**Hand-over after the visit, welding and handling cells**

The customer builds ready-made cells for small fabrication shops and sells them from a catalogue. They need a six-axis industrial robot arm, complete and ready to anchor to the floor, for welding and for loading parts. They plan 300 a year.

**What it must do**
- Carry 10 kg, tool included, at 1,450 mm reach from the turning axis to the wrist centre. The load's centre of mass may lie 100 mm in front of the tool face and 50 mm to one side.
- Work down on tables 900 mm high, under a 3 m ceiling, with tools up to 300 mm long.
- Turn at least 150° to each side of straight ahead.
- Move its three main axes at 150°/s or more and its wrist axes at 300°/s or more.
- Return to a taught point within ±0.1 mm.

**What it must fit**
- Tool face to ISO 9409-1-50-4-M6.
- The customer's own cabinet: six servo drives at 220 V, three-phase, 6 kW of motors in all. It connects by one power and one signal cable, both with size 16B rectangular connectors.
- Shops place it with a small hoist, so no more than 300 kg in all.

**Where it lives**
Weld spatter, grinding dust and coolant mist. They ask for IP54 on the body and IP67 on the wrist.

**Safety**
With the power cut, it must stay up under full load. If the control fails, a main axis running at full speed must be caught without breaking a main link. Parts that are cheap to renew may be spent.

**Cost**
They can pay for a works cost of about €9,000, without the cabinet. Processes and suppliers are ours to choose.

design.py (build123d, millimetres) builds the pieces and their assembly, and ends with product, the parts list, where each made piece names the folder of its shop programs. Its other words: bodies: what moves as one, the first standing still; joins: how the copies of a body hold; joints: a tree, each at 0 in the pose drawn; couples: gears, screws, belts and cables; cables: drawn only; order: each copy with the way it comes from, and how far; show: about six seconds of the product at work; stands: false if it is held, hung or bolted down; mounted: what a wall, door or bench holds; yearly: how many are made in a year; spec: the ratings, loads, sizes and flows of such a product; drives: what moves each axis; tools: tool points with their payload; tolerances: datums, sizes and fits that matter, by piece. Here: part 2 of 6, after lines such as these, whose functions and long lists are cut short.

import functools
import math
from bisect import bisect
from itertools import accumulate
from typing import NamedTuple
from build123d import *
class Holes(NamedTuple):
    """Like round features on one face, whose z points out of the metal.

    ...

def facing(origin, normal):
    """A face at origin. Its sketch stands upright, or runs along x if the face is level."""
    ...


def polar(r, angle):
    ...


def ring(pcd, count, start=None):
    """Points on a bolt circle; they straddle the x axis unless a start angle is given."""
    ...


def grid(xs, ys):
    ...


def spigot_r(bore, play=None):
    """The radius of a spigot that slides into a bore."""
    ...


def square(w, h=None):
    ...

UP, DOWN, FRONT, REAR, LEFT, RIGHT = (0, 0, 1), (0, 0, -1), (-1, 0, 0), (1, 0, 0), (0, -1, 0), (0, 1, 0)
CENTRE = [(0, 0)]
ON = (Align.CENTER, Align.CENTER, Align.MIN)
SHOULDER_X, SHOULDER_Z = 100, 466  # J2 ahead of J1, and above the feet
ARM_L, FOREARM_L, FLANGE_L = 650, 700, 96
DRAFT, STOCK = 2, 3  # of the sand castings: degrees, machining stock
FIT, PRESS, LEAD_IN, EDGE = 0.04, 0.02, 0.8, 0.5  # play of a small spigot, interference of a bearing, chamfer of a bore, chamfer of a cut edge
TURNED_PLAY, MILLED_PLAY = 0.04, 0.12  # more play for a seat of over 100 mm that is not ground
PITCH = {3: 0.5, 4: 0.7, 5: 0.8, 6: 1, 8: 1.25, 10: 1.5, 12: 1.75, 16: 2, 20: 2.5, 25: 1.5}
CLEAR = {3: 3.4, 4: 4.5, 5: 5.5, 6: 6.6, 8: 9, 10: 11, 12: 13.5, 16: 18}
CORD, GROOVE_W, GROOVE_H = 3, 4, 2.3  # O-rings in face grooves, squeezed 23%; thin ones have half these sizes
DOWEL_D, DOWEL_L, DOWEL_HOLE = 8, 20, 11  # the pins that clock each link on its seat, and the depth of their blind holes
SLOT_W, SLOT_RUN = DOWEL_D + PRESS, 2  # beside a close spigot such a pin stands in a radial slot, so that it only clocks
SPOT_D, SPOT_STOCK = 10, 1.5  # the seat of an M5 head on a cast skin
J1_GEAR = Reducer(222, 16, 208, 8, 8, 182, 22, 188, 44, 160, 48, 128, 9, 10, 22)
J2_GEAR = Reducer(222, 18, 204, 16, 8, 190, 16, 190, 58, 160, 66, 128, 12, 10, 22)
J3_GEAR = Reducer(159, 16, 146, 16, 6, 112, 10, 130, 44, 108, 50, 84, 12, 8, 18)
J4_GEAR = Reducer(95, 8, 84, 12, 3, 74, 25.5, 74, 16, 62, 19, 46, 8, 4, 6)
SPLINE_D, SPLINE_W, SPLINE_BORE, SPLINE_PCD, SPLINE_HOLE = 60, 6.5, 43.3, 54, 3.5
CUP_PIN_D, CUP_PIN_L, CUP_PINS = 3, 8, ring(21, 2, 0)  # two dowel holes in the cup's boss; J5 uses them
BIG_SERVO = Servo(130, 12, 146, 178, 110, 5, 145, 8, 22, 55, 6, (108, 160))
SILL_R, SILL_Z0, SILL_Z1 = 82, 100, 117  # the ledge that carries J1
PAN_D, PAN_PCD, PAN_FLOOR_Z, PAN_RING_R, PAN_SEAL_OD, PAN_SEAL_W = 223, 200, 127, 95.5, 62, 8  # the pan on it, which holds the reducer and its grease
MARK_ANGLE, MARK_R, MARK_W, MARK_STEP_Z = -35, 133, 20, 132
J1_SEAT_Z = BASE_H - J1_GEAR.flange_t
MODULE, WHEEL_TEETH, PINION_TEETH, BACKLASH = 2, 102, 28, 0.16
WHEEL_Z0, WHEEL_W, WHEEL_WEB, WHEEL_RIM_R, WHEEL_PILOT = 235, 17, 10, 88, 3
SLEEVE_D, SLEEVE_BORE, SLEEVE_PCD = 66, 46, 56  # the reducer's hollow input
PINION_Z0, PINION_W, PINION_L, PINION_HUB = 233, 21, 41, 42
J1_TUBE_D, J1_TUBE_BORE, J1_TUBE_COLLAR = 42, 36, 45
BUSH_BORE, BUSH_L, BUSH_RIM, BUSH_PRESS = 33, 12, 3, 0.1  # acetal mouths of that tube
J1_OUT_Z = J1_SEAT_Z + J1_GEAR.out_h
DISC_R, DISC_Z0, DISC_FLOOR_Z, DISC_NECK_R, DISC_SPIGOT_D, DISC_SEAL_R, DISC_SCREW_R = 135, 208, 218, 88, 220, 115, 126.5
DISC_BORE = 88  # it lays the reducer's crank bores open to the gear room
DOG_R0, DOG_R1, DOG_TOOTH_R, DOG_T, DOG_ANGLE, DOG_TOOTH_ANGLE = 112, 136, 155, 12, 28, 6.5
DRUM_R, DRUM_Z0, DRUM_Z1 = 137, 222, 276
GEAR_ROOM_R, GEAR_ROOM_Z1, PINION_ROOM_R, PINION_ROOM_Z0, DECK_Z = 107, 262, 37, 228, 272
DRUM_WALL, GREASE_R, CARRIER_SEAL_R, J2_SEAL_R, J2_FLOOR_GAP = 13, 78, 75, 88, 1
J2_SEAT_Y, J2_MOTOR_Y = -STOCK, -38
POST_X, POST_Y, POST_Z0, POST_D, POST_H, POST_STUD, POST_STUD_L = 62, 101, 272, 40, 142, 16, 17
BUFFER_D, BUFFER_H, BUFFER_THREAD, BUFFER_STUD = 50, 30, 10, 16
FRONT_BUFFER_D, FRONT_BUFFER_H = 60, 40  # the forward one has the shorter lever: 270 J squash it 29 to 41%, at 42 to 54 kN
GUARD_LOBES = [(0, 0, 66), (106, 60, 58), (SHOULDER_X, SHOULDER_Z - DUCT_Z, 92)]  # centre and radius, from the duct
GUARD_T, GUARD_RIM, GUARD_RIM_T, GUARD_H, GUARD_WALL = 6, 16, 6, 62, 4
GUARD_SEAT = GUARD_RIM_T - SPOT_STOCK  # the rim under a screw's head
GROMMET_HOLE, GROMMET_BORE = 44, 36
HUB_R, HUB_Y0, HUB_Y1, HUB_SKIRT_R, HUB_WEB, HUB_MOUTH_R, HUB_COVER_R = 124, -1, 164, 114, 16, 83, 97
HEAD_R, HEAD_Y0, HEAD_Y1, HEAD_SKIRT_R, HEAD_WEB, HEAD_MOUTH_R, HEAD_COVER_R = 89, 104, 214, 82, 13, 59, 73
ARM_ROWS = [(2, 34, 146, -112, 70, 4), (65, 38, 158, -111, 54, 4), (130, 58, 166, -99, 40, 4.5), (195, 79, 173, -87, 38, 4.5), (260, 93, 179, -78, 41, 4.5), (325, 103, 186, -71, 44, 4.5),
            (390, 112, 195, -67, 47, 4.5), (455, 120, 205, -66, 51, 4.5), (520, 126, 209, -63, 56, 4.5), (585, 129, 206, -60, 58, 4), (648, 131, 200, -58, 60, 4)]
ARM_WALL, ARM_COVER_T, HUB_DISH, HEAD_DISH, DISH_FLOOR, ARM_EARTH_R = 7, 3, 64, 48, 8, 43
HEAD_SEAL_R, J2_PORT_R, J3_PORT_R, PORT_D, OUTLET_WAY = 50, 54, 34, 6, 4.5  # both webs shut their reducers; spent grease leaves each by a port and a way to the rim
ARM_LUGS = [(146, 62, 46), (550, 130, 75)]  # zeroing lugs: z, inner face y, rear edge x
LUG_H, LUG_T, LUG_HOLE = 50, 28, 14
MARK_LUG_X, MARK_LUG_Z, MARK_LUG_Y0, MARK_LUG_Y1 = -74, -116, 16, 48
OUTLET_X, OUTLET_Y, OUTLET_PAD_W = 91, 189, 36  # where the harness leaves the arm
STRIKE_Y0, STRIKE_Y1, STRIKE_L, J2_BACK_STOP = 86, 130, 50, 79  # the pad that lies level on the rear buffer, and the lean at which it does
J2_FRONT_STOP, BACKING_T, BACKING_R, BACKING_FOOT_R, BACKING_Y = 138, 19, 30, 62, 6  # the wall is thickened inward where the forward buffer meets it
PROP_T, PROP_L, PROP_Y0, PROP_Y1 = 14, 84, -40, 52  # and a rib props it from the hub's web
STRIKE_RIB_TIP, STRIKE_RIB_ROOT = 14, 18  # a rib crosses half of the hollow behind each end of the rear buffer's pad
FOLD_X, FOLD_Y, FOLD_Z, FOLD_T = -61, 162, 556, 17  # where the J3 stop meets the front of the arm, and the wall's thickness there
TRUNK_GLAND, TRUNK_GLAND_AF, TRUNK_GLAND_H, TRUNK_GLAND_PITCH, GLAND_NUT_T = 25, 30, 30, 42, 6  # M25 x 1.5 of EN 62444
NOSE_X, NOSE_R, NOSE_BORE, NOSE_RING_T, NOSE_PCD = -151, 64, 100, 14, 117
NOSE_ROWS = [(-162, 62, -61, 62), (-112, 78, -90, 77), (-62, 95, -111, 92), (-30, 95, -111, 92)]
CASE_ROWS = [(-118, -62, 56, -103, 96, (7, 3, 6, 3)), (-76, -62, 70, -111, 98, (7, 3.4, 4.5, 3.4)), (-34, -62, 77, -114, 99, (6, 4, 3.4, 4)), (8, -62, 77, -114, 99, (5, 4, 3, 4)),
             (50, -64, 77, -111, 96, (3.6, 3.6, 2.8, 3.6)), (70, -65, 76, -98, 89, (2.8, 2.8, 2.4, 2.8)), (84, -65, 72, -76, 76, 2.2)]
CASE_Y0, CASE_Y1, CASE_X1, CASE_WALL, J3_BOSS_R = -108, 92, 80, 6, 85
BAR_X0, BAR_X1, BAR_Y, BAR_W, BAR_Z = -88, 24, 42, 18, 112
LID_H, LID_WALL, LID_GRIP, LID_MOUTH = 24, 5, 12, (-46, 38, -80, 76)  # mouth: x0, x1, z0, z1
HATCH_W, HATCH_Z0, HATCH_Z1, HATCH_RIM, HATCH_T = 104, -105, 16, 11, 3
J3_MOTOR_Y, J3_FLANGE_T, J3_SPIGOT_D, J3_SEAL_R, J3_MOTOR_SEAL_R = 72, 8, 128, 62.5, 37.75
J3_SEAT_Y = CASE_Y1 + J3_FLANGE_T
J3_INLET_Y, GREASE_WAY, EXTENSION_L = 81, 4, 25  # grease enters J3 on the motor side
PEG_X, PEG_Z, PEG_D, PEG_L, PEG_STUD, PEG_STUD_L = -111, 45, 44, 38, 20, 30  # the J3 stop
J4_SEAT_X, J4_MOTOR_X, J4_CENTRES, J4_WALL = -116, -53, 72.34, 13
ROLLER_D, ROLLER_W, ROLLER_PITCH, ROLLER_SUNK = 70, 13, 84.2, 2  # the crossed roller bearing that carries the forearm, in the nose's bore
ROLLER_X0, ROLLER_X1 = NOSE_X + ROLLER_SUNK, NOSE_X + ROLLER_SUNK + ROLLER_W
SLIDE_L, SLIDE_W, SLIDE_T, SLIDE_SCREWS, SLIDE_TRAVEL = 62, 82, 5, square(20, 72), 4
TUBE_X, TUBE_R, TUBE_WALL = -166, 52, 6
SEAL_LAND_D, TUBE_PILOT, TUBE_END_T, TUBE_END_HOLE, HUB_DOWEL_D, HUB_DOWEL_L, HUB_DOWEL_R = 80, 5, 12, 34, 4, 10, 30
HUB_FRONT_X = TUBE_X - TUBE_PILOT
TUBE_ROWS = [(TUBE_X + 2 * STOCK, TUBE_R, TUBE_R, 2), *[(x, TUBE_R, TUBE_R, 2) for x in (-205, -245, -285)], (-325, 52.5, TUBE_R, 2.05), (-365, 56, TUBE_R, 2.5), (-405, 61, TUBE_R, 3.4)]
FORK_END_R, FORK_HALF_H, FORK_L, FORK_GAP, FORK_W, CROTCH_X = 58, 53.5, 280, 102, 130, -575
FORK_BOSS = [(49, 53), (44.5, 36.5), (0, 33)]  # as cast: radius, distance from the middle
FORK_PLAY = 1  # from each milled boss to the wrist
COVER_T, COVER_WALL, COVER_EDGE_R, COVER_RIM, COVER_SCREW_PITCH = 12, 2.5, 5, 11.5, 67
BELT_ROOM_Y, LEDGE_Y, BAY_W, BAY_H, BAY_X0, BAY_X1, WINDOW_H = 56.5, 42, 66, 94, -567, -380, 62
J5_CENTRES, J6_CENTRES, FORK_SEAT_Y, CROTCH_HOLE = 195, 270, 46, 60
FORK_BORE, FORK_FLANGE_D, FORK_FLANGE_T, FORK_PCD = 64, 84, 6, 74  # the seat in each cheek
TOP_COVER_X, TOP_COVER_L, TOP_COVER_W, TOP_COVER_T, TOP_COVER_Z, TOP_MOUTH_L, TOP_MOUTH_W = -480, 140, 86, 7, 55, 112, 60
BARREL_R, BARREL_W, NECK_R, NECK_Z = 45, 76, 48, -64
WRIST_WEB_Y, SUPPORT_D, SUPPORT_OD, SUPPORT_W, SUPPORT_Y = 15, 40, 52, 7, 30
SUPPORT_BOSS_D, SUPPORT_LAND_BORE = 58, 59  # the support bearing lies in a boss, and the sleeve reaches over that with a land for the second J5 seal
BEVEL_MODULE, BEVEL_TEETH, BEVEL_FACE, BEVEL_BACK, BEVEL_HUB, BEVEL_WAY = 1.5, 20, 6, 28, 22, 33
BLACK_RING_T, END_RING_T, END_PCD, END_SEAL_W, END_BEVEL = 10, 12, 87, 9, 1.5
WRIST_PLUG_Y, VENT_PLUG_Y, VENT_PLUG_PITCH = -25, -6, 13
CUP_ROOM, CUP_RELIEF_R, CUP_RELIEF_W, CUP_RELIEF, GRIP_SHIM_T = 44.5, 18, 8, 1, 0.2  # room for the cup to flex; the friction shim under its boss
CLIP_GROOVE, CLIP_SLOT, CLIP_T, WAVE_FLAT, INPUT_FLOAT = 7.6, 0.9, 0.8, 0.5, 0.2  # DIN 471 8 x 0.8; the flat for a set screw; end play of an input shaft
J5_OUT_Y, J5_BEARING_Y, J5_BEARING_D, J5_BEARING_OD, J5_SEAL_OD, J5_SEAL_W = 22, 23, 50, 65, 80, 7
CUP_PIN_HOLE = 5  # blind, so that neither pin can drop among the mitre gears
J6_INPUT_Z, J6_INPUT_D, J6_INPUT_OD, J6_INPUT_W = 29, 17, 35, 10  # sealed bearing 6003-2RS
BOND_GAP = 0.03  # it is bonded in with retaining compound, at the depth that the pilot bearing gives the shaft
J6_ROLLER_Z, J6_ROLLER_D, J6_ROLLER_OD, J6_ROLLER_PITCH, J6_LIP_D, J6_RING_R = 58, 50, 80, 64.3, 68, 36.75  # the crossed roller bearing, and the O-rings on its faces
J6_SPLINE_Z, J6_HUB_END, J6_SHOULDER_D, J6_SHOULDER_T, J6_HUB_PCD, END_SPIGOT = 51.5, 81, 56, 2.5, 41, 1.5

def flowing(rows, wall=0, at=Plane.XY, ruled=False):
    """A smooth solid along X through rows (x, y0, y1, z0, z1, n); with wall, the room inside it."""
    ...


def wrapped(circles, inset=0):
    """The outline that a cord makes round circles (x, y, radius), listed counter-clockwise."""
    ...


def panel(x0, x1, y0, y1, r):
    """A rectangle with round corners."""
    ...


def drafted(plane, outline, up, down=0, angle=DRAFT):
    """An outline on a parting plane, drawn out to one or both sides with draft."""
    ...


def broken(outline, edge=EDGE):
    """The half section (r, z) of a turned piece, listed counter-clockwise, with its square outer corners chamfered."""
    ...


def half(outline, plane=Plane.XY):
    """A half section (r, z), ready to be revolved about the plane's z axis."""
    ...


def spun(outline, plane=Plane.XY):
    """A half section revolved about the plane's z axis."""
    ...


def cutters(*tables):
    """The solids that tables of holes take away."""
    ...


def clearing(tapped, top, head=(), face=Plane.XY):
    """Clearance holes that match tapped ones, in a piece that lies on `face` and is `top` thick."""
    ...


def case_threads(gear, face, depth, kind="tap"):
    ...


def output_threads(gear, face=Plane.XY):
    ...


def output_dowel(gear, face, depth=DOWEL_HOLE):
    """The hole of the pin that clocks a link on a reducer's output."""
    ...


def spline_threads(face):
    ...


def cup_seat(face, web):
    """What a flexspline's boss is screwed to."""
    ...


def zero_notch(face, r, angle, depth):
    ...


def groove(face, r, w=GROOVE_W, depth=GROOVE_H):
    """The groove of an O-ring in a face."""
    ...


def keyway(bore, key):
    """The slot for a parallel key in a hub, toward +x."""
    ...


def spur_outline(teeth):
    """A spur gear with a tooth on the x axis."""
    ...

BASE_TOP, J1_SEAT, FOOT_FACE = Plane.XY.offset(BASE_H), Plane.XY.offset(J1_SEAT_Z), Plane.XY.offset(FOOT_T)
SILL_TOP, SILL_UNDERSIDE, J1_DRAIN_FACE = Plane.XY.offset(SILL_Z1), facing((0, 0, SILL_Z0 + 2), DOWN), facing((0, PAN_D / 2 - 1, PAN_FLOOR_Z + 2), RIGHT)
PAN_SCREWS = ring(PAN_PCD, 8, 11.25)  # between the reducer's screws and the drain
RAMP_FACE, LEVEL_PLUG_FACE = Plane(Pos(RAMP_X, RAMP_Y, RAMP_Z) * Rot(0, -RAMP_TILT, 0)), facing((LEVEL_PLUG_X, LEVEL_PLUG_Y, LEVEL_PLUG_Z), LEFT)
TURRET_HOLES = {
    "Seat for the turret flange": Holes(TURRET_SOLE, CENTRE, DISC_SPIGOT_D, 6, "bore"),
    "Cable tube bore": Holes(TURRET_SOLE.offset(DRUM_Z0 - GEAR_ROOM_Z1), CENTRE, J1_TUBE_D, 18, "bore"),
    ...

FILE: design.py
# ==== Cable guard

GUARD_SCREWS = [(x + polar(r - GUARD_RIM / 2 + 1, a)[0], y + polar(r - GUARD_RIM / 2 + 1, a)[1]) for (x, y, r), angles in zip(GUARD_LOBES, ((170, 260), (320,), (0, 55, 110, 165))) for a in angles]
GUARD_WAYS = [(x, y) for x, y, _ in GUARD_LOBES[::2]]  # the harness enters at the duct and leaves on the J2 axis
GUARD_PLATE_HOLES = {"Cover screws": Holes(Plane.XY.offset(GUARD_T), GUARD_SCREWS, 5, GUARD_T, "tap through")}
GUARD_COVER_HOLES = {
    "Screw seats": Holes(Plane.XY.offset(GUARD_SEAT), GUARD_SCREWS, SPOT_D, 2 * SPOT_STOCK, "spot"),
    "Screws": clearing(GUARD_PLATE_HOLES["Cover screws"], GUARD_SEAT),
}


def guard_plate_outline():
    with BuildSketch() as outline:
        add(wrapped(GUARD_LOBES))
        with Locations(*GUARD_WAYS):
            Circle(GROMMET_HOLE / 2, mode=Mode.SUBTRACT)
        with Locations(*TURRET_HOLES["Guard screws"].at):
            Circle(CLEAR[6] / 2, mode=Mode.SUBTRACT)
    return outline.sketch


def make_guard_plate():
    with BuildPart() as plate:
        extrude(guard_plate_outline(), GUARD_T)
        chamfer([edge for face in plate.faces().filter_by(Plane.XY) for edge in face.outer_wire().edges()], EDGE)
        add(cutters(*GUARD_PLATE_HOLES.values()), mode=Mode.SUBTRACT)
    return plate.part


@functools.cache
def guard_cover_casting():
    with BuildPart() as cover:
        add(drafted(Plane.XY.offset(-2), wrapped(GUARD_LOBES), GUARD_RIM_T + 2))
        add(drafted(Plane.XY, wrapped(GUARD_LOBES, GUARD_RIM - 1), GUARD_H, angle=6))
        fillet(cover.edges(Select.NEW), 2)
        fillet(cover.edges().group_by(Axis.Z)[-1], 16)
    return cover.part


@functools.cache
def guard_cover_core():
    with BuildPart() as core:
        add(drafted(Plane.XY.offset(-2), wrapped(GUARD_LOBES, GUARD_RIM - 1 + GUARD_WALL), GUARD_H + 2 - GUARD_WALL, angle=6))
        fillet(core.edges().group_by(Axis.Z)[-1], 16 - GUARD_WALL)
    return core.part


def make_guard_cover():
    with BuildPart() as cover:
        add(guard_cover_casting())
        add(guard_cover_core(), mode=Mode.SUBTRACT)
        split(bisect_by=Plane.XY, keep=Keep.TOP)
        add(cutters(*GUARD_COVER_HOLES.values()), mode=Mode.SUBTRACT)
    return cover.part


# ==== Lower arm

ARM_PARTING, HUB_AXIS, HEAD_AXIS = Plane((0, 0, 0), UP, FRONT), Plane((0, 0, 0), DOWN, RIGHT), Plane((0, 0, ARM_L), UP, RIGHT)
J2_OUT_Y, J3_OUT_Y = J2_SEAT_Y + J2_GEAR.out_h, J3_SEAT_Y + J3_GEAR.out_h
HUB_FACE, HEAD_FACE = facing((0, HUB_Y1, 0), RIGHT), facing((0, HEAD_Y1, ARM_L), RIGHT)
HUB_WEB_FACE, HEAD_WEB_FACE = facing((0, J2_OUT_Y + HUB_WEB, 0), RIGHT), facing((0, J3_OUT_Y + HEAD_WEB, ARM_L), RIGHT)
LUG_FACES = [facing((x - 15, y + 2, z - 4), LEFT) for z, y, x in ARM_LUGS]
MARK_FACE = facing((MARK_LUG_X + SPOT_STOCK, (MARK_LUG_Y0 + MARK_LUG_Y1) / 2, MARK_LUG_Z + 11), FRONT)
HUB_RIM, HEAD_RIM, J2_OUT_SEAT, J3_OUT_SEAT = (facing((0, y, z), LEFT) for y, z in ((HUB_Y0, 0), (HEAD_Y0, ARM_L), (J2_OUT_Y, 0), (J3_OUT_Y, ARM_L)))
OUTLET_FACE = facing((OUTLET_X, OUTLET_Y, ARM_L), REAR)
J2_DRAIN_FACE, J3_DRAIN_FACE = facing((HUB_R - STOCK, J2_OUT_Y + HUB_WEB / 2, 0), REAR), facing((HEAD_R - STOCK, J3_OUT_Y + HEAD_WEB / 2, ARM_L), REAR)
STRIKE_FACE = Plane(Rot(0, -J2_BACK_STOP, 0) * Pos(POST_X + SHOULDER_X, 0, POST_Z0 + POST_H + BUFFER_H - SHOULDER_Z) * Rot(0, 180, 0))
FRONT_STRIKE = Plane(Rot(0, J2_FRONT_STOP, 0) * Pos(SHOULDER_X, 0, -SHOULDER_Z) * RAMP_FACE.offset(FRONT_BUFFER_H).location)
FOLD_STRIKE = facing((FOLD_X, FOLD_Y, FOLD_Z), REAR)
ARM_HOLES = {
    "Hub rim": Holes(HUB_RIM, CENTRE, 2 * HUB_R + 6, 9, "spot"),
    "J2 carrier seat": Holes(facing((0, J2_OUT_Y - 4, 0), LEFT), CENTRE, J2_GEAR.out_d + MILLED_PLAY, 4, "bore"),
    "Head rim": Holes(HEAD_RIM, CENTRE, 2 * HEAD_R + 6, 9, "spot"),
    "J3 carrier seat": Holes(facing((0, J3_OUT_Y - 4, ARM_L), LEFT), CENTRE, J3_GEAR.out_d + MILLED_PLAY, 4, "bore"),
    "Lower zeroing face": Holes(LUG_FACES[0], CENTRE, LUG_HOLE + 4, 9, "spot"),
    "Lower zeroing hole": Holes(LUG_FACES[0], CENTRE, LUG_HOLE, 11),
    "Upper zeroing face": Holes(LUG_FACES[1], CENTRE, LUG_HOLE + 4, 9, "spot"),
    "Upper zeroing hole": Holes(LUG_FACES[1], CENTRE, LUG_HOLE, 11),
    "Hub cover face": Holes(HUB_FACE, CENTRE, 2 * HUB_COVER_R + 26, 9, "spot"),
    "Hub cover screws": Holes(HUB_FACE, ring(HUB_MOUTH_R + HUB_COVER_R, 6), 5, 10, "tap"),
    "J2 screw face": Holes(HUB_WEB_FACE, CENTRE, J2_GEAR.out_pcd + 22, STOCK + 1, "spot"),
    "J2 screws": Holes(HUB_WEB_FACE, output_threads(J2_GEAR).at, CLEAR[J2_GEAR.out_thread], HUB_WEB),
    "Head cover face": Holes(HEAD_FACE, CENTRE, 2 * HEAD_COVER_R + 22, 9, "spot"),
    "Head cover screws": Holes(HEAD_FACE, ring(HEAD_MOUTH_R + HEAD_COVER_R, 6), 5, 10, "tap"),
    "J3 screw face": Holes(HEAD_WEB_FACE, CENTRE, J3_GEAR.out_pcd + 20, STOCK + 1, "spot"),
    "J3 screws": Holes(HEAD_WEB_FACE, output_threads(J3_GEAR).at, CLEAR[J3_GEAR.out_thread], HEAD_WEB),
    "J2 dowel": output_dowel(J2_GEAR, J2_OUT_SEAT.rotated((0, 180, 0))),
    "J3 dowel": output_dowel(J3_GEAR, J3_OUT_SEAT.rotated((0, 180, 0))),
    "Earth screw": Holes(HUB_WEB_FACE, [(0, -ARM_EARTH_R)], 6, 10, "tap"),
    "J2 zero notch": zero_notch(HUB_RIM, HUB_R - 3, 30, 8),
    "J3 zero notch": zero_notch(HEAD_RIM, HEAD_R - 1, 45, 6),
    "Zero mark seat": Holes(MARK_FACE, CENTRE, SPOT_D, 2 * SPOT_STOCK, "spot"),
    "Zero mark thread": Holes(MARK_FACE, CENTRE, 5, 9, "tap"),
    "Gland threads": Holes(OUTLET_FACE, [(0, side * TRUNK_GLAND_PITCH / 2) for side in (-1, 1)], TRUNK_GLAND, 40, "tap through"),
}
for joint, seat, rim, port, web in (("J2", J2_OUT_SEAT, J2_DRAIN_FACE, J2_PORT_R, HUB_WEB), ("J3", J3_OUT_SEAT, J3_DRAIN_FACE, J3_PORT_R, HEAD_WEB)):
    ARM_HOLES |= {
        f"{joint} grease port": Holes(seat, [(port, 0)], PORT_D, web / 2 + PORT_D / 2),
        f"{joint} grease way": Holes(rim, CENTRE, OUTLET_WAY, rim.origin.X - port),
        f"{joint} drain seat": Holes(rim, CENTRE, 14, STOCK + 1, "spot"),
        f"{joint} drain": Holes(rim, CENTRE, 6, 10, "tap"),
    }


def arm_rows():
    return [(z, y0, y1, -x1, -x0, n) for z, y0, y1, x0, x1, n in ARM_ROWS]


@functools.cache
def arm_casting():
    with BuildPart() as arm:
        add(flowing(arm_rows(), at=ARM_PARTING))
        for axis, r, y0, y1, edge in ((HUB_AXIS, HUB_R, HUB_Y0, HUB_Y1, 14), (HEAD_AXIS, HEAD_R, HEAD_Y0, HEAD_Y1, 8)):
            side = half([(0, y0 - 7), (r, y0 - 3), (r - 2, y1 + 3), (0, y1 + 7)], axis)
            revolve(side.fillet_2d(edge, side.vertices().sort_by(Axis.Y)[-2:-1]), Axis(axis.origin, RIGHT))
            fillet(arm.edges(Select.NEW), 16)
        for z, y, x in ARM_LUGS:
            loft([Plane((u, 0, 0), UP, FRONT) * panel(z - h, z + h, y + d, y + LUG_T + 20 - d, 6) for u, h, d in ((-0.5, LUG_H / 2 + 0.3 * x, 0), (x, LUG_H / 2 - 8, 1.5))])

        # pads for the rear buffer and for the glands of the harness
        strike, outlet = STRIKE_FACE.origin, (TRUNK_GLAND_PITCH + OUTLET_PAD_W) / 2
        add(drafted(ARM_PARTING, panel(strike.Z - STRIKE_L / 2 - 2, strike.Z + STRIKE_L / 2 + 2, STRIKE_Y0, STRIKE_Y1, 8), 0, strike.X + 10).split(STRIKE_FACE, Keep.BOTTOM))
        add(drafted(ARM_PARTING.offset(-70), panel(ARM_L - outlet, ARM_L + outlet, OUTLET_Y - OUTLET_PAD_W / 2, OUTLET_Y + OUTLET_PAD_W / 2, 16), 0, OUTLET_X + 2 - 70))

        # lug under the hub
        add(drafted(ARM_PARTING, panel(MARK_LUG_Z - 2, MARK_LUG_Z + 60, MARK_LUG_Y0 - 2, MARK_LUG_Y1 + 2, 6), -MARK_LUG_X, angle=1.5))
    return arm.part


@functools.cache
def arm_cores():
    hub_floor, head_floor = J2_OUT_Y + HUB_WEB + STOCK, J3_OUT_Y + HEAD_WEB + STOCK
    with BuildPart() as core:
        add(flowing(arm_rows(), ARM_WALL, ARM_PARTING))
        add([spun([(0, -20), (HUB_R + 16, -20), (HUB_R + 16, hub_floor - 22), (HUB_R - 20, hub_floor + 4), (0, hub_floor + 4)], HUB_AXIS),
             spun([(0, 100), (HEAD_SKIRT_R + 6, 100), (HEAD_SKIRT_R + 6, head_floor - 22), (HEAD_SKIRT_R - 12, head_floor + 3), (0, head_floor + 3)], HEAD_AXIS),
             *[spun([(0, y - 19), (r, y - 19), (r + 24, y + 8), (0, y + 8)], axis) for axis, r, y in ((HUB_AXIS, HUB_MOUTH_R + 19, HUB_Y1), (HEAD_AXIS, HEAD_MOUTH_R + 11, HEAD_Y1))]], mode=Mode.SUBTRACT)
        add(spun([(0, -5), (BACKING_FOOT_R, -5), (BACKING_R, FOLD_T), (0, FOLD_T)], FOLD_STRIKE), mode=Mode.SUBTRACT)  # backing behind the J3 stop
        add(spun([(0, J2_OUT_Y + DISH_FLOOR), (HUB_DISH / 2 - 3, J2_OUT_Y + DISH_FLOOR), (HUB_DISH / 2, hub_floor), (HUB_R - 26, hub_floor), (HUB_R - 12, hub_floor + 12),
                  (HUB_R - 15, HUB_Y1 - 28), (HUB_MOUTH_R + 14, HUB_Y1 - 16), (HUB_MOUTH_R, HUB_Y1 - 16), (HUB_MOUTH_R, HUB_Y1 + 8), (0, HUB_Y1 + 8)], HUB_AXIS))
        add(spun([(0, J3_OUT_Y + DISH_FLOOR), (HEAD_DISH / 2 - 2, J3_OUT_Y + DISH_FLOOR), (HEAD_DISH / 2, head_floor), (HEAD_R - 18, head_floor), (HEAD_R - 12, head_floor + 6),
                  (HEAD_R - 12, HEAD_Y1 - 15), (HEAD_MOUTH_R, HEAD_Y1 - 15), (HEAD_MOUTH_R, HEAD_Y1 + 8), (0, HEAD_Y1 + 8)], HEAD_AXIS))
        add([spun([(0, -20), (11, -20), (14, 4), (0, 4)], face) for face in LUG_FACES], mode=Mode.SUBTRACT)

        # backing and rib behind the forward stop: at 54 kN no part of them passes 130 MPa
        add(spun([(0, -5), (BACKING_FOOT_R, -5), (BACKING_R, BACKING_T), (0, BACKING_T)], Plane(FRONT_STRIKE.location * Pos(0, BACKING_Y))), mode=Mode.SUBTRACT)
        with BuildSketch(Plane(FRONT_STRIKE.origin, RIGHT, FRONT_STRIKE.x_dir)):
            Polygon((PROP_Y0, 0), (PROP_Y1, 0), (PROP_Y1, ARM_WALL + 1), (-BACKING_Y, PROP_L), (PROP_Y0, PROP_L), align=None)
        extrude(amount=PROP_T / 2, both=True, mode=Mode.SUBTRACT)

        # two ribs carry the rear buffer's pad to the side walls
        with BuildSketch(Plane.XZ):
            with Locations([(0, STRIKE_FACE.origin.Z + end * STRIKE_L / 2) for end in (-1, 1)]):
                add(wrapped([(STRIKE_RIB_TIP / 2, 0, STRIKE_RIB_TIP / 2), (STRIKE_FACE.origin.X, 0, STRIKE_RIB_ROOT / 2)]))
        extrude(amount=HEAD_Y1, dir=RIGHT, mode=Mode.SUBTRACT)
    hub_skirt = spun([(0, HUB_Y0 - 8), (HUB_SKIRT_R, HUB_Y0 - 8), (HUB_SKIRT_R, J2_OUT_Y - 16), (HUB_SKIRT_R - 12, J2_OUT_Y - 4), (0, J2_OUT_Y - 4)], HUB_AXIS)
    head_skirt = spun([(0, HEAD_Y0 - 8), (HEAD_SKIRT_R, HEAD_Y0 - 8), (HEAD_SKIRT_R, J3_OUT_Y - 22), (HEAD_SKIRT_R - 14, J3_OUT_Y - 4), (0, J3_OUT_Y - 4)], HEAD_AXIS)
    return core.part, hub_skirt, head_skirt


def make_lower_arm():
    with BuildPart() as arm:
        add(arm_casting())
        add(arm_cores(), mode=Mode.SUBTRACT)
        with Locations(OUTLET_FACE):
            Box(2 * OUTLET_PAD_W, 2 * TRUNK_GLAND_PITCH, STOCK, align=ON, mode=Mode.SUBTRACT)
        add([groove(J2_OUT_SEAT, CARRIER_SEAL_R), groove(J3_OUT_SEAT, HEAD_SEAL_R)], mode=Mode.SUBTRACT)
        add(cutters(*ARM_HOLES.values()), mode=Mode.SUBTRACT)
    return arm.part


# ==== Elbow

ALONG_J3 = Plane((0, 0, 0), RIGHT, UP)
NOSE_FACE, ROLLER_SEAT, J4_SEAT = (facing((x, 0, 0), FRONT) for x in (NOSE_X, ROLLER_X1, J4_SEAT_X))
LID_FACE, J3_BOSS_FACE, HATCH_FACE = facing((0, CASE_Y0, 0), LEFT), facing((0, CASE_Y1, 0), RIGHT), facing((CASE_X1, 0, 0), REAR)
J4_SLIDE_FACE = Plane((J4_MOTOR_X - SLIDE_T, 0, -J4_CENTRES), UP, REAR)
BAR_FACE, PEG_FACE = Plane.XY.offset(BAR_Z), facing((PEG_X, CASE_Y1, PEG_Z), RIGHT)
ELBOW_HOLES = {
    "Forearm bearing seat": Holes(NOSE_FACE, CENTRE, NOSE_BORE, ROLLER_X1 - NOSE_X, "bore"),
    "Room for the J4 reducer": Holes(ROLLER_SEAT, CENTRE, J4_GEAR.flange_d + 0.5, J4_SEAT_X - ROLLER_X1, "pocket"),
    "J4 reducer seat": Holes(J4_SEAT, CENTRE, J4_GEAR.spigot_d, J4_WALL + 1, "bore"),
    "J4 reducer screws": case_threads(J4_GEAR, J4_SEAT, 9, "tap"),
    "Nose ring screws": Holes(NOSE_FACE, ring(NOSE_PCD, 8), 4, 12, "tap"),
    "J3 flange seat": Holes(J3_BOSS_FACE, CENTRE, J3_SPIGOT_D, 28, "bore"),
    "J3 reducer screws": case_threads(J3_GEAR, J3_BOSS_FACE, 18),
    "J3 zero notch": zero_notch(J3_BOSS_FACE, J3_BOSS_R - 1, 135, 6),
    "Stop peg thread": Holes(PEG_FACE, CENTRE, PEG_STUD, PEG_STUD_L + 4, "tap"),
    "Way to the J3 grease inlet": Holes(facing((0, J3_INLET_Y, J3_BOSS_R + 1), UP), CENTRE, 11, J3_BOSS_R + 2 - J3_SPIGOT_D / 2),
    "Lid screws": Holes(LID_FACE, [(-53.5, 48), (-53.5, -46), (45, 36), (45, -36)], 4, 9, "tap"),
    "Hatch screws": Holes(HATCH_FACE, grid((-HATCH_W / 2 - 5.5, HATCH_W / 2 + 5.5), (-80, -42, -4)), 4, 9, "tap"),
    "J4 motor plate seats": Holes(J4_SLIDE_FACE, SLIDE_SCREWS, 14, 4, "spot"),
    "J4 motor plate screws": Holes(J4_SLIDE_FACE, SLIDE_SCREWS, 4, 9, "tap"),
    "Load pad threads": Holes(BAR_FACE, grid((BAR_X0 + 22, BAR_X1 - 18), (-BAR_Y, BAR_Y)), 8, 11, "tap"),
}


def nose_rows():
    return [(x, -w, w, z0, z1, 2) for x, w, z0, z1 in NOSE_ROWS]


def case_rows():
    return [(y, -x1, -x0, z0, z1, n) for y, x0, x1, z0, z1, n in CASE_ROWS]


def hatch_outline(rim=0):
    return wrapped([(y * (HATCH_W / 2 - r), z + way * r, r + rim) for y, z, way, r in ((-1, HATCH_Z0, 1, 22), (1, HATCH_Z0, 1, 22), (1, HATCH_Z1, -1, 14), (-1, HATCH_Z1, -1, 14))])


@functools.cache
def elbow_casting():
    with BuildPart() as elbow:
        add(flowing(case_rows(), at=ALONG_J3))
        add(flowing(nose_rows(), ruled=True))
        add(spun([(0, -32), (J3_BOSS_R, -32), (J3_BOSS_R, 10), (0, 10)], J3_BOSS_FACE))

        # keel round the J4 motor, and the frame of the rear hatch
        keel = [(-76, -40, 40, -95, 20, 3.5), (-63, -51, 51, -111, 24, 5), (-40, -54, 54, -113, 25, 6.5), (20, -62, 62, -115.5, 28, 7), (CASE_X1 + 12, -66, 66, -117, 29, (7, 7, 6, 6))]
        add(flowing(keel, ruled=True))

        # lug of the J3 stop
        extrude(facing((PEG_X, 30, 0), RIGHT) * wrapped([(0, PEG_Z, PEG_D / 2 + 1), (-PEG_D, PEG_Z, 8), (-PEG_D, 0, 8), (PEG_D / 2 - 4, 0, 8)]), CASE_Y1, dir=RIGHT)

        # two bars that carry a load on the elbow
        for y in (-BAR_Y, BAR_Y):
            add(drafted(Plane.XY.offset(40), panel(BAR_X0 - 2, BAR_X1 + 2, y - BAR_W / 2 - 2, y + BAR_W / 2 + 2, 6), BAR_Z + 2 - 40, angle=1.5))
        add(drafted(Plane.XY, panel(NOSE_X - 4, CASE_X1 + 6, CASE_Y0 - 5, CASE_Y1 + 5, 8), 130, 130, 1.5), mode=Mode.INTERSECT)
    return elbow.part


@functools.cache
def elbow_core():
    with BuildPart() as core:
        add(flowing(case_rows(), CASE_WALL, ALONG_J3))
        add(flowing(nose_rows(), CASE_WALL - 1, ruled=True))
        with Locations((J4_SEAT_X, CASE_Y0 + 13, 0)):
            Box(CASE_X1 - 13 - J4_SEAT_X, CASE_Y1 - 26 - (CASE_Y0 + 13), 240, align=(Align.MIN, Align.MIN, Align.CENTER), mode=Mode.INTERSECT)
        add(spun([(0, -J4_WALL), (NOSE_BORE / 2, -J4_WALL), (NOSE_BORE / 2 + J4_WALL + 1, 1), (0, 1)], J4_SEAT), mode=Mode.SUBTRACT)  # the wall that carries the J4 reducer
        add(spun([(0, -PEG_STUD_L - 20), (PEG_STUD - 6, -PEG_STUD_L - 20), (PEG_STUD + 2, 0), (0, 0)], PEG_FACE), mode=Mode.SUBTRACT)  # a boss behind the J3 stop
        with Locations(*[(J4_SLIDE_FACE.origin.X - STOCK, y, -J4_CENTRES - 10) for y in (-40, 40)]):  # pads of the J4 motor plate
            Box(80, 26, 66, align=(Align.MAX, Align.CENTER, Align.CENTER), mode=Mode.SUBTRACT)
        extrude(facing((J4_SLIDE_FACE.origin.X - STOCK, 0, 0), REAR) * wrapped([(-33, -40, 10), (-35, -88, 8), (-26, HATCH_Z0 + 7, 7), (26, HATCH_Z0 + 7, 7), (35, -88, 8), (33, -40, 10)]), 70)
        extrude(HATCH_FACE.offset(10) * hatch_outline(), -110)
        add(cutters(Holes(J4_SLIDE_FACE.offset(2), SLIDE_SCREWS, 13, 8)), mode=Mode.SUBTRACT)  # a boss at each of its screws
        extrude(LID_FACE.offset(10) * panel(*LID_MOUTH, 24), -40)
        add(spun([(0, -40), (J3_SPIGOT_D / 2 - STOCK, -40), (J3_SPIGOT_D / 2 - STOCK, 10), (0, 10)], J3_BOSS_FACE))
        bore, seat = J4_GEAR.flange_d / 2 - STOCK, J4_GEAR.spigot_d / 2 - STOCK
        add(spun([(0, -20), (seat, -20), (seat, STOCK), (bore, STOCK), (bore, 45), (0, 45)], J4_SEAT))
    return core.part


def make_elbow_housing():
    with BuildPart() as elbow:
        add(elbow_casting())
        add(elbow_core(), mode=Mode.SUBTRACT)
        for face in (NOSE_FACE, LID_FACE, J3_BOSS_FACE, HATCH_FACE, BAR_FACE):
            split(bisect_by=face, keep=Keep.BOTTOM)
        add(cutters(*ELBOW_HOLES.values()), mode=Mode.SUBTRACT)
    return elbow.part


LID_AXIS = Plane((0, 0, 0), UP, RIGHT)
LID_HOLES = {"Screws": clearing(ELBOW_HOLES["Lid screws"], LID_H, (10, LID_H - LID_GRIP))}


@functools.cache
def lid_casting():
    _, x0, x1, z0, z1, n = CASE_ROWS[0]
    rim = (x0, x1 + 3.5, z0 - 2, z1 + 0.5)  # the case's outline at the joint
    steps = [(-2, -0.2, -0.2), (7, 1, 3), (14, 4, 10), (20, 10, 20), (LID_H, 22, 34)]  # height, inset at the front, inset elsewhere
    with BuildPart() as lid:
        add(flowing([(h, rim[0] + f, rim[1] - d, rim[2] + d, rim[3] - d, (n[1], n[0], n[3], n[2])) for h, f, d in steps], at=LID_AXIS))
    return lid.part


@functools.cache
def lid_core():
    with BuildPart() as core:
        add(drafted(Plane.XY.offset(-2), panel(*LID_MOUTH, 24), LID_H + 2 - LID_WALL, angle=25))
        fillet(core.edges().group_by(Axis.Z)[-1], 6)
    return core.part


def make_elbow_lid():
    with BuildPart() as lid:
        add(lid_casting())
        add(lid_core(), mode=Mode.SUBTRACT)
        split(bisect_by=Plane.XY, keep=Keep.TOP)
        add(cutters(*LID_HOLES.values()), mode=Mode.SUBTRACT)
    return lid.part


# ==== Forearm

FORK_FACES = [facing((-FOREARM_L + FORK_L / 2, side * FORK_W / 2, 0), (0, side, 0)) for side in (-1, 1)]
FORK_SEATS = [facing((-FOREARM_L, side * FORK_SEAT_Y, 0), (0, side, 0)) for side in (-1, 1)]
SLIDE_FACES = [facing((-FOREARM_L + centres, side * LEDGE_Y, 0), (0, side, 0)) for side, centres in ((-1, J6_CENTRES), (1, J5_CENTRES))]

TUBE_END, TOP_COVER_FACE, CROTCH_FACE = facing((TUBE_X, 0, 0), REAR), facing((TOP_COVER_X, 0, TOP_COVER_Z), UP), facing((CROTCH_X, 0, 0), FRONT)
COVER_SCREWS = [*grid([-163 + k * COVER_SCREW_PITCH for k in range(5)], (-47, 47)), (174, 39.5), (192, 0), (174, -39.5), (-192, 0)]
HUB_FRONT = facing((HUB_FRONT_X, 0, 0), FRONT)
HUB_THREADS = Holes(HUB_FRONT, ring(J4_GEAR.out_pcd, J4_GEAR.out_screws, 0), 6, 14, "tap")
COVER_THREADS = [Holes(face, [(side * x, y) for x, y in COVER_SCREWS], 4, 10.5, "tap") for side, face in zip((1, -1), FORK_FACES)]
FOREARM_HOLES = {
    "Seat on the hub": Holes(TUBE_END, CENTRE, ROLLER_D, TUBE_PILOT, "bore"),
    "Way for the leads": Holes(TUBE_END.offset(-TUBE_PILOT), CENTRE, TUBE_END_HOLE, TUBE_END_T, "pocket"),
    "Face for the hub screws": Holes(HUB_FRONT.offset(TUBE_END_T), CENTRE, J4_GEAR.out_pcd + 11.5, STOCK, "spot"),
    "Hub screws": Holes(TUBE_END.offset(-TUBE_PILOT), HUB_THREADS.at, CLEAR[HUB_THREADS.d], TUBE_END_T),
    "Hub dowel": Holes(TUBE_END.offset(-TUBE_PILOT), [(0, HUB_DOWEL_R)], HUB_DOWEL_D, HUB_DOWEL_L / 2, "ream"),
    "J4 zero notch": zero_notch(TUBE_END, TUBE_R, 0, 8),
    "J5 zero notch": zero_notch(facing((-FOREARM_L, FORK_W / 2, FORK_HALF_H + 1), UP), 9, -90, 3),
    "Top cover screws": Holes(TOP_COVER_FACE, square(TOP_COVER_L - 16, TOP_COVER_W - 16), 4, 9, "tap"),
}
for name, side, cover, seat, slide in zip(("J6 side", "J5 side"), (-1, 1), COVER_THREADS, FORK_SEATS, SLIDE_FACES):
    in_prong = [spot for spot in cover.at if cover.face.from_local_coords(spot).X < CROTCH_X]
    FOREARM_HOLES |= {
        f"{name}: recess for the flange": Holes(seat.offset(FORK_W / 2 - FORK_SEAT_Y), CENTRE, FORK_FLANGE_D + 1, FORK_W / 2 - FORK_SEAT_Y, "pocket"),
        f"{name}: seat": Holes(seat, CENTRE, FORK_BORE, FORK_SEAT_Y - FORK_BOSS[-1][1] + 1, "bore"),
        f"{name}: inner face": Holes(facing((-FOREARM_L, side * (BARREL_W / 2 + FORK_PLAY), 0), (0, -side, 0)), CENTRE, 2 * BARREL_R + 4, STOCK + 2, "spot"),
        f"{name}: flange screws": Holes(seat, ring(FORK_PCD, 12), 3, 7, "tap through"),
        f"{name}: motor plate screws": Holes(slide, SLIDE_SCREWS, 4, LEDGE_Y - BAY_W / 2, "tap through"),
        f"{name}: cover screws": cover._replace(at=[spot for spot in cover.at if spot not in in_prong]),
        f"{name}: cover screws in the prong": Holes(cover.face, in_prong, cover.d, (FORK_W - FORK_GAP) / 2, "tap through"),
    }


def fork_outline(inset=0):
    """The outline of the fork's cheeks and of their covers."""
    with BuildSketch() as outline:
        SlotCenterToCenter(FORK_L, 2 * (FORK_END_R - inset))
        Rectangle(2 * FORK_L, 2 * (FORK_HALF_H - inset), mode=Mode.INTERSECT)
    return outline.sketch.face()


def belt_room():
    """The pocket for the belts, in each cheek and in its cover."""
    with BuildSketch() as outline:
        add(fork_outline(COVER_RIM))
        fillet(outline.vertices(), 12)
    return outline.sketch.face()


def slide_room():
    """The pocket in each cheek that takes the motor plates."""
    return panel(-FOREARM_L + J5_CENTRES - 38, -FOREARM_L + J6_CENTRES + 35, -FORK_HALF_H + COVER_RIM, FORK_HALF_H - COVER_RIM, 8)


def motor_window(stock=0):
    """The opening under that pocket, through which a motor goes in."""
    return panel(-FOREARM_L + J5_CENTRES - 36 + stock, -FOREARM_L + J6_CENTRES + 33 - stock, stock - WINDOW_H / 2, WINDOW_H / 2 - stock, 6.5)


def top_mouth():
    return panel(-TOP_MOUTH_L / 2, TOP_MOUTH_L / 2, -TOP_MOUTH_W / 2, TOP_MOUTH_W / 2, 10)


def tube_rows():
    return [(x, -w, w, -h, h, n) for x, w, h, n in TUBE_ROWS[::-1]]


@functools.cache
def forearm_casting():
    with BuildPart() as forearm:
        extrude(facing((-FOREARM_L + FORK_L / 2, 0, 0), LEFT) * fork_outline(), FORK_W, both=True)
        add(flowing(tube_rows()))
        add(drafted(Plane.XY, panel(-FOREARM_L - 80, TUBE_X + 4, -FORK_W / 2 - 4, FORK_W / 2 + 4, 8), 60, 60), mode=Mode.INTERSECT)

        # the gap of the fork, and a boss on each cheek
        add(drafted(Plane.XY, panel(-FOREARM_L - 100, CROTCH_X, -FORK_GAP / 2, FORK_GAP / 2, 16), 60, 60, -1.2), mode=Mode.SUBTRACT)
        for side in (-1, 1):
            add(spun([(0, FORK_BOSS[0][1]), *FORK_BOSS], facing((-FOREARM_L, 0, 0), (0, side, 0))))
        add(drafted(TOP_COVER_FACE.offset(-4), panel(-TOP_COVER_L / 2 - 1, TOP_COVER_L / 2 + 1, -TOP_COVER_W / 2 - 1, TOP_COVER_W / 2 + 1, 13), 6, angle=10))
    return forearm.part


@functools.cache
def forearm_core():
    inner, x0 = TUBE_R - TUBE_WALL, HUB_FRONT_X - TUBE_END_T - 2
    with BuildPart() as core:
        revolve(half([(0, BAY_X1 - 12), (inner - 6, BAY_X1 - 12), (inner, BAY_X1 - 6), (inner, x0 - 14), (33, x0 - 2), (31, x0), (TUBE_END_HOLE / 2 - STOCK, x0), (TUBE_END_HOLE / 2 - STOCK, TUBE_X + 7), (0, TUBE_X + 7)], Plane.YZ), Axis.X)
        extrude(Plane.YZ.offset(BAY_X0) * panel(-BAY_W / 2, BAY_W / 2, -BAY_H / 2, BAY_H / 2, 8), BAY_X1 - 5 - BAY_X0)
        extrude(Plane.XZ * motor_window(STOCK), FORK_W / 2 + 8, both=True)
        extrude(CROTCH_FACE.offset(6) * Face(Wire.make_circle(CROTCH_HOLE / 2)), -20)
    return core.part


def make_forearm():
    with BuildPart() as forearm:
        add(forearm_casting())
        add(forearm_core(), mode=Mode.SUBTRACT)
        for face in (*FORK_FACES, TUBE_END, TOP_COVER_FACE):
            split(bisect_by=face, keep=Keep.BOTTOM)
        for side, face in zip((-1, 1), FORK_FACES):
            extrude(face * belt_room(), BELT_ROOM_Y - FORK_W / 2, mode=Mode.SUBTRACT)
            extrude(Plane.XZ.offset(-side * LEDGE_Y) * slide_room(), FORK_W / 2 - LEDGE_Y, dir=(0, side, 0), mode=Mode.SUBTRACT)
        extrude(Plane.XZ * motor_window(), LEDGE_Y, both=True, mode=Mode.SUBTRACT)
        extrude(TOP_COVER_FACE * top_mouth(), -12, mode=Mode.SUBTRACT)
        add(cutters(*FOREARM_HOLES.values()), mode=Mode.SUBTRACT)
    return forearm.part


# ==== Wrist body

WRIST_PARTING = Plane.YZ
J5_FACE, SUPPORT_FACE, J6_SEAT = facing((0, BARREL_W / 2, 0), RIGHT), facing((0, -BARREL_W / 2, 0), LEFT), facing((0, 0, NECK_Z), DOWN)
J5_BEARING_SEAT, J5_OUT_SEAT = (facing((0, y, 0), RIGHT) for y in (J5_BEARING_Y, J5_OUT_Y))
J6_BEARING_SEAT, J6_SPLINE_SEAT, J6_INPUT_SEAT = (facing((0, 0, -z), DOWN) for z in (J6_ROLLER_Z, J6_SPLINE_Z - SPLINE_W, J6_INPUT_Z - INPUT_FLOAT))
WRIST_PLUG_FACE = facing((2.5 - BARREL_R, 0, 0), FRONT)
GREASE_PLUG, VENT_PLUGS = [(-WRIST_PLUG_Y, 0)], [(-VENT_PLUG_Y, side * VENT_PLUG_PITCH / 2) for side in (-1, 1)]
SUPPORT_SEAL_SEAT = Holes(SUPPORT_FACE, CENTRE, J5_SEAL_OD, BARREL_W / 2 - SUPPORT_Y, "bore")
WRIST_HOLES = {
    "J5 end": Holes(J5_FACE, CENTRE, 2 * BARREL_R + 3, 6, "spot"),
    "J5 seal seat": Holes(J5_FACE, CENTRE, J5_SEAL_OD, J5_SEAL_W, "bore"),
    "J5 bearing seat": Holes(J5_FACE.offset(-J5_SEAL_W), CENTRE, J5_BEARING_OD - PRESS, BARREL_W / 2 - J5_SEAL_W - J5_BEARING_Y, "bore"),
    "Face for the cup": Holes(J5_BEARING_SEAT, CENTRE, J5_BEARING_OD - 4, J5_BEARING_Y - J5_OUT_Y, "pocket"),
    **cup_seat(J5_OUT_SEAT, J5_OUT_Y - WRIST_WEB_Y),
    "Cup pins": Holes(J5_OUT_SEAT, CUP_PINS, CUP_PIN_D, CUP_PIN_HOLE, "ream"),
    "J5 zero notch": zero_notch(J5_FACE, BARREL_R, 0, 6),
    "Support end": Holes(SUPPORT_FACE, CENTRE, 2 * BARREL_R + 3, 6, "spot"),
    "Support bearing seat": Holes(SUPPORT_FACE, CENTRE, SUPPORT_OD - PRESS, BARREL_W / 2 - SUPPORT_Y, "bore"),
    "Gear room": Holes(SUPPORT_FACE, CENTRE, SUPPORT_OD - 3, BARREL_W / 2 + WRIST_WEB_Y, "pocket"),
    "J6 bearing seat": Holes(J6_SEAT, CENTRE, J6_ROLLER_OD, -NECK_Z - J6_ROLLER_Z, "bore"),
    "Room for the J6 hub": Holes(J6_BEARING_SEAT, CENTRE, J6_LIP_D, J6_ROLLER_Z - J6_SPLINE_Z, "pocket"),
    "Circular spline seat": Holes(J6_SPLINE_SEAT.offset(SPLINE_W), CENTRE, SPLINE_D, SPLINE_W, "bore"),
    "Room for the cup's rim": Holes(J6_SPLINE_SEAT, CENTRE, CUP_ROOM, CUP_RELIEF, "pocket"),
    "Input bearing seat": Holes(J6_SPLINE_SEAT.offset(-CUP_RELIEF), CENTRE, J6_INPUT_OD + BOND_GAP, J6_SPLINE_Z - SPLINE_W - CUP_RELIEF - J6_INPUT_Z + INPUT_FLOAT, "bore"),
    "Way for the mitre gear": Holes(J6_INPUT_SEAT, CENTRE, BEVEL_WAY, 21, "pocket"),
    "Circular spline screws": spline_threads(J6_SPLINE_SEAT),
    "End ring screws": Holes(J6_SEAT, ring(END_PCD, 12), 3, 9, "tap"),
    "Plug seat": Holes(WRIST_PLUG_FACE, GREASE_PLUG, 14, 3.5, "spot"),
    "Grease plug": Holes(WRIST_PLUG_FACE, GREASE_PLUG, 6, BARREL_R - 25.5, "tap through"),
    "Vent seats": Holes(WRIST_PLUG_FACE, VENT_PLUGS, 11, 3.5, "spot"),
    "Vent plugs": Holes(WRIST_PLUG_FACE, VENT_PLUGS, 5, BARREL_R - 24, "tap through"),
}


@functools.cache
def wrist_casting():
    end = BARREL_W / 2 + STOCK + 1
    with BuildPart() as wrist:
        add(spun([(0, -50), (BARREL_R, -50), (BARREL_R, 50), (0, 50)], Plane((0, 0, 0), UP, RIGHT)) & drafted(WRIST_PARTING, panel(-end, end, -60, 60, 4), 50, 50, 1.5))
        add(spun([(0, NECK_Z - 10), (NECK_R, NECK_Z - 10), (NECK_R, -53), (NECK_R - 10, -48), (28, -20), (0, -20)]) & drafted(WRIST_PARTING, panel(-60, 60, NECK_Z - STOCK - 1, 0, 4), 50, 50, 1.5))
        fillet(wrist.edges(Select.NEW), 4)
    return wrist.part


@functools.cache
def wrist_cores():
    across, room, neck, spline, way = facing((0, 0, 0), RIGHT), SUPPORT_OD / 2 - 4, J6_LIP_D / 2 - STOCK, SPLINE_D / 2 - STOCK, BEVEL_WAY / 2 - STOCK
    step, floor = -J6_SPLINE_Z - STOCK, SPLINE_W - J6_SPLINE_Z - STOCK
    with BuildPart() as core:
        revolve(half([(0, -50), (room, -50), (room, WRIST_WEB_Y - STOCK), (0, WRIST_WEB_Y - STOCK)], across), Axis.Y)
        revolve(half([(0, NECK_Z - 8), (neck, NECK_Z - 8), (neck, step), (spline, step), (spline, floor), (way, floor), (way, -5), (0, -5)]), Axis.Z)
    seat = J5_BEARING_OD / 2 - STOCK
    return core.part, spun([(0, J5_BEARING_Y + STOCK), (seat, J5_BEARING_Y + STOCK), (seat, 50), (0, 50)], across)


def make_wrist_body():
    with BuildPart() as wrist:
        add(wrist_casting())
        add(wrist_cores(), mode=Mode.SUBTRACT)
        split(bisect_by=J6_SEAT, keep=Keep.BOTTOM)
        add(cutters(SUPPORT_SEAL_SEAT), mode=Mode.SUBTRACT)
        extrude(SUPPORT_FACE * Face(Wire.make_circle(SUPPORT_BOSS_D / 2)), -SUPPORT_SEAL_SEAT.depth)
        add(cutters(*WRIST_HOLES.values()), mode=Mode.SUBTRACT)
        add([groove(J5_OUT_SEAT, CUP_RELIEF_R, CUP_RELIEF_W, CUP_RELIEF), groove(J6_BEARING_SEAT, J6_RING_R, GROOVE_W / 2, GROOVE_H / 2)], mode=Mode.SUBTRACT)
    return wrist.part


# ==== Turned pieces. Each half section starts on the face that looks toward -z.

TUBE_L, TUBE_SEAT_L, TUBE_GROOVE_Z, TUBE_PRESS = DECK_Z - J1_SEAT_Z + J1_GEAR.spigot_h, 10, 135, 0.04
TUBE_COLLAR_L = J1_SEAT_Z - J1_GEAR.spigot_h - SILL_Z1  # the collar is the land of the pan's seal
CABLE_TUBE = broken([(J1_TUBE_BORE / 2, -TUBE_COLLAR_L), (J1_TUBE_COLLAR / 2, -TUBE_COLLAR_L), (J1_TUBE_COLLAR / 2, 0), ((J1_TUBE_D + TUBE_PRESS) / 2, 0), ((J1_TUBE_D + TUBE_PRESS) / 2, TUBE_SEAT_L),
                     (spigot_r(J1_TUBE_D, 0.16), TUBE_SEAT_L + 1), (spigot_r(J1_TUBE_D, 0.16), TUBE_L), (J1_TUBE_BORE / 2, TUBE_L)], LEAD_IN)
TUBE_GROOVE = J1_TUBE_D - GROOVE_H, TUBE_GROOVE_Z - GROOVE_W / 4, TUBE_GROOVE_Z + GROOVE_W / 4  # diameter, from, to


def make_cable_tube():
    floor, z0, z1 = TUBE_GROOVE
    with BuildPart() as tube:
        revolve(half(CABLE_TUBE), Axis.Z)
        revolve(half([(floor / 2, z0), (J1_TUBE_D, z0), (J1_TUBE_D, z1), (floor / 2, z1)]), Axis.Z, mode=Mode.SUBTRACT)
    return tube.part


BUSH_R = (J1_TUBE_BORE + BUSH_PRESS) / 2
TUBE_BUSH = [(BUSH_BORE / 2 + EDGE, -BUSH_L), (BUSH_R - EDGE, -BUSH_L), (BUSH_R, EDGE - BUSH_L), (BUSH_R, 0), (J1_TUBE_D / 2 - EDGE, 0), (J1_TUBE_D / 2 - EDGE, BUSH_RIM),
             (BUSH_BORE / 2 + 3, BUSH_RIM), (BUSH_BORE / 2 + 1, 0), (BUSH_BORE / 2, -5), (BUSH_BORE / 2, 2 - BUSH_L)]


def make_tube_bush():  # a flared mouth, on which the harness slides as J1 turns
    with BuildPart() as bush:
        revolve(half(TUBE_BUSH), Axis.Z)
    return bush.part


PAN_R, PAN_SEAT_R, PAN_SEAL_Z, PAN_SOLE = spigot_r(PAN_D, FIT + MILLED_PLAY), (J1_GEAR.spigot_d + TURNED_PLAY) / 2, PAN_FLOOR_Z - PAN_SEAL_W, facing((0, 0, SILL_Z1), DOWN)
REDUCER_PAN = broken([(J1_TUBE_COLLAR / 2 + 2, SILL_Z1), (PAN_R, SILL_Z1), (PAN_R, J1_SEAT_Z), (PAN_SEAT_R, J1_SEAT_Z), (PAN_SEAT_R, PAN_FLOOR_Z),
                      (PAN_SEAL_OD / 2, PAN_FLOOR_Z), (PAN_SEAL_OD / 2, PAN_SEAL_Z), (J1_TUBE_COLLAR / 2 + 2, PAN_SEAL_Z)], LEAD_IN)
REDUCER_PAN_HOLES = {
    "Reducer screws": case_threads(J1_GEAR, J1_SEAT, 21),
    "Base screws": Holes(PAN_SOLE, PAN_SCREWS, 8, 22, "tap"),
    "Drain seat": Holes(J1_DRAIN_FACE, CENTRE, 14, 2, "spot"),
    "Drain": Holes(J1_DRAIN_FACE, CENTRE, 6, 10, "tap"),
    "Drain way": Holes(J1_DRAIN_FACE, CENTRE, OUTLET_WAY, J1_DRAIN_FACE.origin.Y - PAN_SEAT_R + 3),
}


def make_reducer_pan():  # grease comes down through the J1 reducer into it, and leaves at its lowest point
    with BuildPart() as pan:
        revolve(half(REDUCER_PAN), Axis.Z)
        add([groove(J1_SEAT, PAN_RING_R), *cutters(*REDUCER_PAN_HOLES.values())], mode=Mode.SUBTRACT)
    return pan.part


DISC_SOLE, DISC_TOP, CARRIER_FACE = facing((0, 0, DISC_Z0), DOWN), Plane.XY.offset(DRUM_Z0), facing((0, 0, J1_OUT_Z), DOWN)
CARRIER_SEAT_R, DISC_SPIGOT_R = (J1_GEAR.out_d + TURNED_PLAY) / 2, spigot_r(DISC_SPIGOT_D, FIT + TURNED_PLAY)
TURRET_FLANGE = broken([(DISC_BORE / 2, J1_OUT_Z), (CARRIER_SEAT_R, J1_OUT_Z), (CARRIER_SEAT_R, J1_OUT_Z - 3), (DISC_NECK_R, J1_OUT_Z - 3), (DISC_NECK_R, DISC_Z0), (DISC_R, DISC_Z0),
                        (DISC_R, DRUM_Z0), (DISC_SPIGOT_R, DRUM_Z0), (DISC_SPIGOT_R, DRUM_Z0 + 5), (GEAR_ROOM_R - 4, DRUM_Z0 + 5), (GEAR_ROOM_R - 4, DISC_FLOOR_Z), (DISC_BORE / 2, DISC_FLOOR_Z)], LEAD_IN)
TURRET_FLANGE_HOLES = {
    "Turret screws": Holes(DISC_SOLE, TURRET_HOLES["Flange screws"].at, CLEAR[6], DRUM_Z0 - DISC_Z0, head=(11, 6.5)),
    "Dog screws": Holes(DISC_SOLE, [polar((DOG_R0 + DOG_R1) / 2, 180 + a) for a in (-22.5, 22.5)], 8, DRUM_Z0 - DISC_Z0, "tap through"),
    "Dog dowels": Holes(DISC_SOLE, [polar((DOG_R0 + DOG_R1) / 2, 180 + a) for a in (-6, 6)], DOWEL_D, DOWEL_HOLE, "ream"),
    "Turret dowel": Holes(DISC_TOP, [polar(DISC_SCREW_R, 90)], DOWEL_D, DOWEL_HOLE, "ream"),
    "Carrier dowel": output_dowel(J1_GEAR, CARRIER_FACE)._replace(d=SLOT_W, kind="slot"),
    "J1 zero notch": zero_notch(DISC_SOLE, MARK_R, -MARK_ANGLE, 8),
    "Carrier screws": Holes(Plane.XY.offset(DISC_FLOOR_Z), output_threads(J1_GEAR).at, CLEAR[J1_GEAR.out_thread], DISC_FLOOR_Z - J1_OUT_Z),
}


def make_turret_flange():
    with BuildPart() as flange:
        revolve(half(TURRET_FLANGE), Axis.Z)
        add([groove(DISC_TOP, DISC_SEAL_R), groove(CARRIER_FACE, CARRIER_SEAL_R)], mode=Mode.SUBTRACT)
        add(cutters(*TURRET_FLANGE_HOLES.values()), mode=Mode.SUBTRACT)
    return flange.part


def tip_radius(teeth):
    return MODULE * (teeth + 2) / 2


WHEEL_WEB_Z = WHEEL_PILOT + WHEEL_WEB
CENTRE_GEAR = broken([(SLEEVE_BORE / 2, WHEEL_PILOT), (SLEEVE_D / 2, WHEEL_PILOT), (SLEEVE_D / 2, 0), (tip_radius(WHEEL_TEETH), 0), (tip_radius(WHEEL_TEETH), WHEEL_W),
                      (WHEEL_RIM_R, WHEEL_W), (WHEEL_RIM_R - 4, WHEEL_WEB_Z), (SLEEVE_BORE / 2, WHEEL_WEB_Z)])
CENTRE_GEAR_HOLES = {
    "Screws": Holes(Plane.XY.offset(WHEEL_WEB_Z), ring(SLEEVE_PCD, 6), CLEAR[5], WHEEL_WEB),
    "Ways for the grease": Holes(Plane.XY.offset(WHEEL_WEB_Z), ring(WHEEL_RIM_R + SLEEVE_D / 2, 6, 0), 25, WHEEL_WEB_Z),
}
PINION = broken([(BIG_SERVO.shaft_d / 2, 0), (tip_radius(PINION_TEETH), 0), (tip_radius(PINION_TEETH), PINION_W), (PINION_HUB / 2, PINION_W), (PINION_HUB / 2, PINION_L), (BIG_SERVO.shaft_d / 2, PINION_L)])


def set_screw_hole(hub_d, bore, z, d):
    """The tapped hole of a set screw, a quarter turn from the keyway."""
    return Holes(facing((0, hub_d / 2, z), RIGHT), CENTRE, d, (hub_d - bore) / 2 + 2, "tap through")


PINION_SET = set_screw_hole(PINION_HUB, BIG_SERVO.shaft_d, (PINION_W + PINION_L) / 2, 6)


def tooth_gaps(teeth, width):
    """What the hob takes out of a blank."""
    return Solid.make_cylinder(tip_radius(teeth) + 1, width) - Solid.extrude(spur_outline(teeth), (0, 0, width))


def make_centre_gear():
    with BuildPart() as wheel:
        revolve(half(CENTRE_GEAR), Axis.Z)
        add(cutters(*CENTRE_GEAR_HOLES.values()), mode=Mode.SUBTRACT)
        add(tooth_gaps(WHEEL_TEETH, WHEEL_W), mode=Mode.SUBTRACT)
    return wheel.part


def make_pinion():
    with BuildPart() as pinion:
        revolve(half(PINION), Axis.Z)
        add([keyway(BIG_SERVO.shaft_d, BIG_SERVO.key), *cutters(PINION_SET)], mode=Mode.SUBTRACT)
        add(tooth_gaps(PINION_TEETH, PINION_W), mode=Mode.SUBTRACT)
    return pinion.part


STUD_D, RELIEF = 10, 2  # the pointer's thread; the relief of each stud, in pitches


def studded(d, length):
    """The half section of a threaded stud under z = 0, with its chamfer and its relief."""
    root, relief = d / 2 - 0.75 * PITCH[d], RELIEF * PITCH[d]
    return [(0, -length), (root, -length), (d / 2, -length + d / 2 - root), (d / 2, -relief), (root, -relief), (root, 0)]


POST = [*studded(POST_STUD, POST_STUD_L), (POST_D / 2 - EDGE, 0), (POST_D / 2, EDGE), (POST_D / 2, POST_H - EDGE), (POST_D / 2 - EDGE, POST_H), (0, POST_H)]
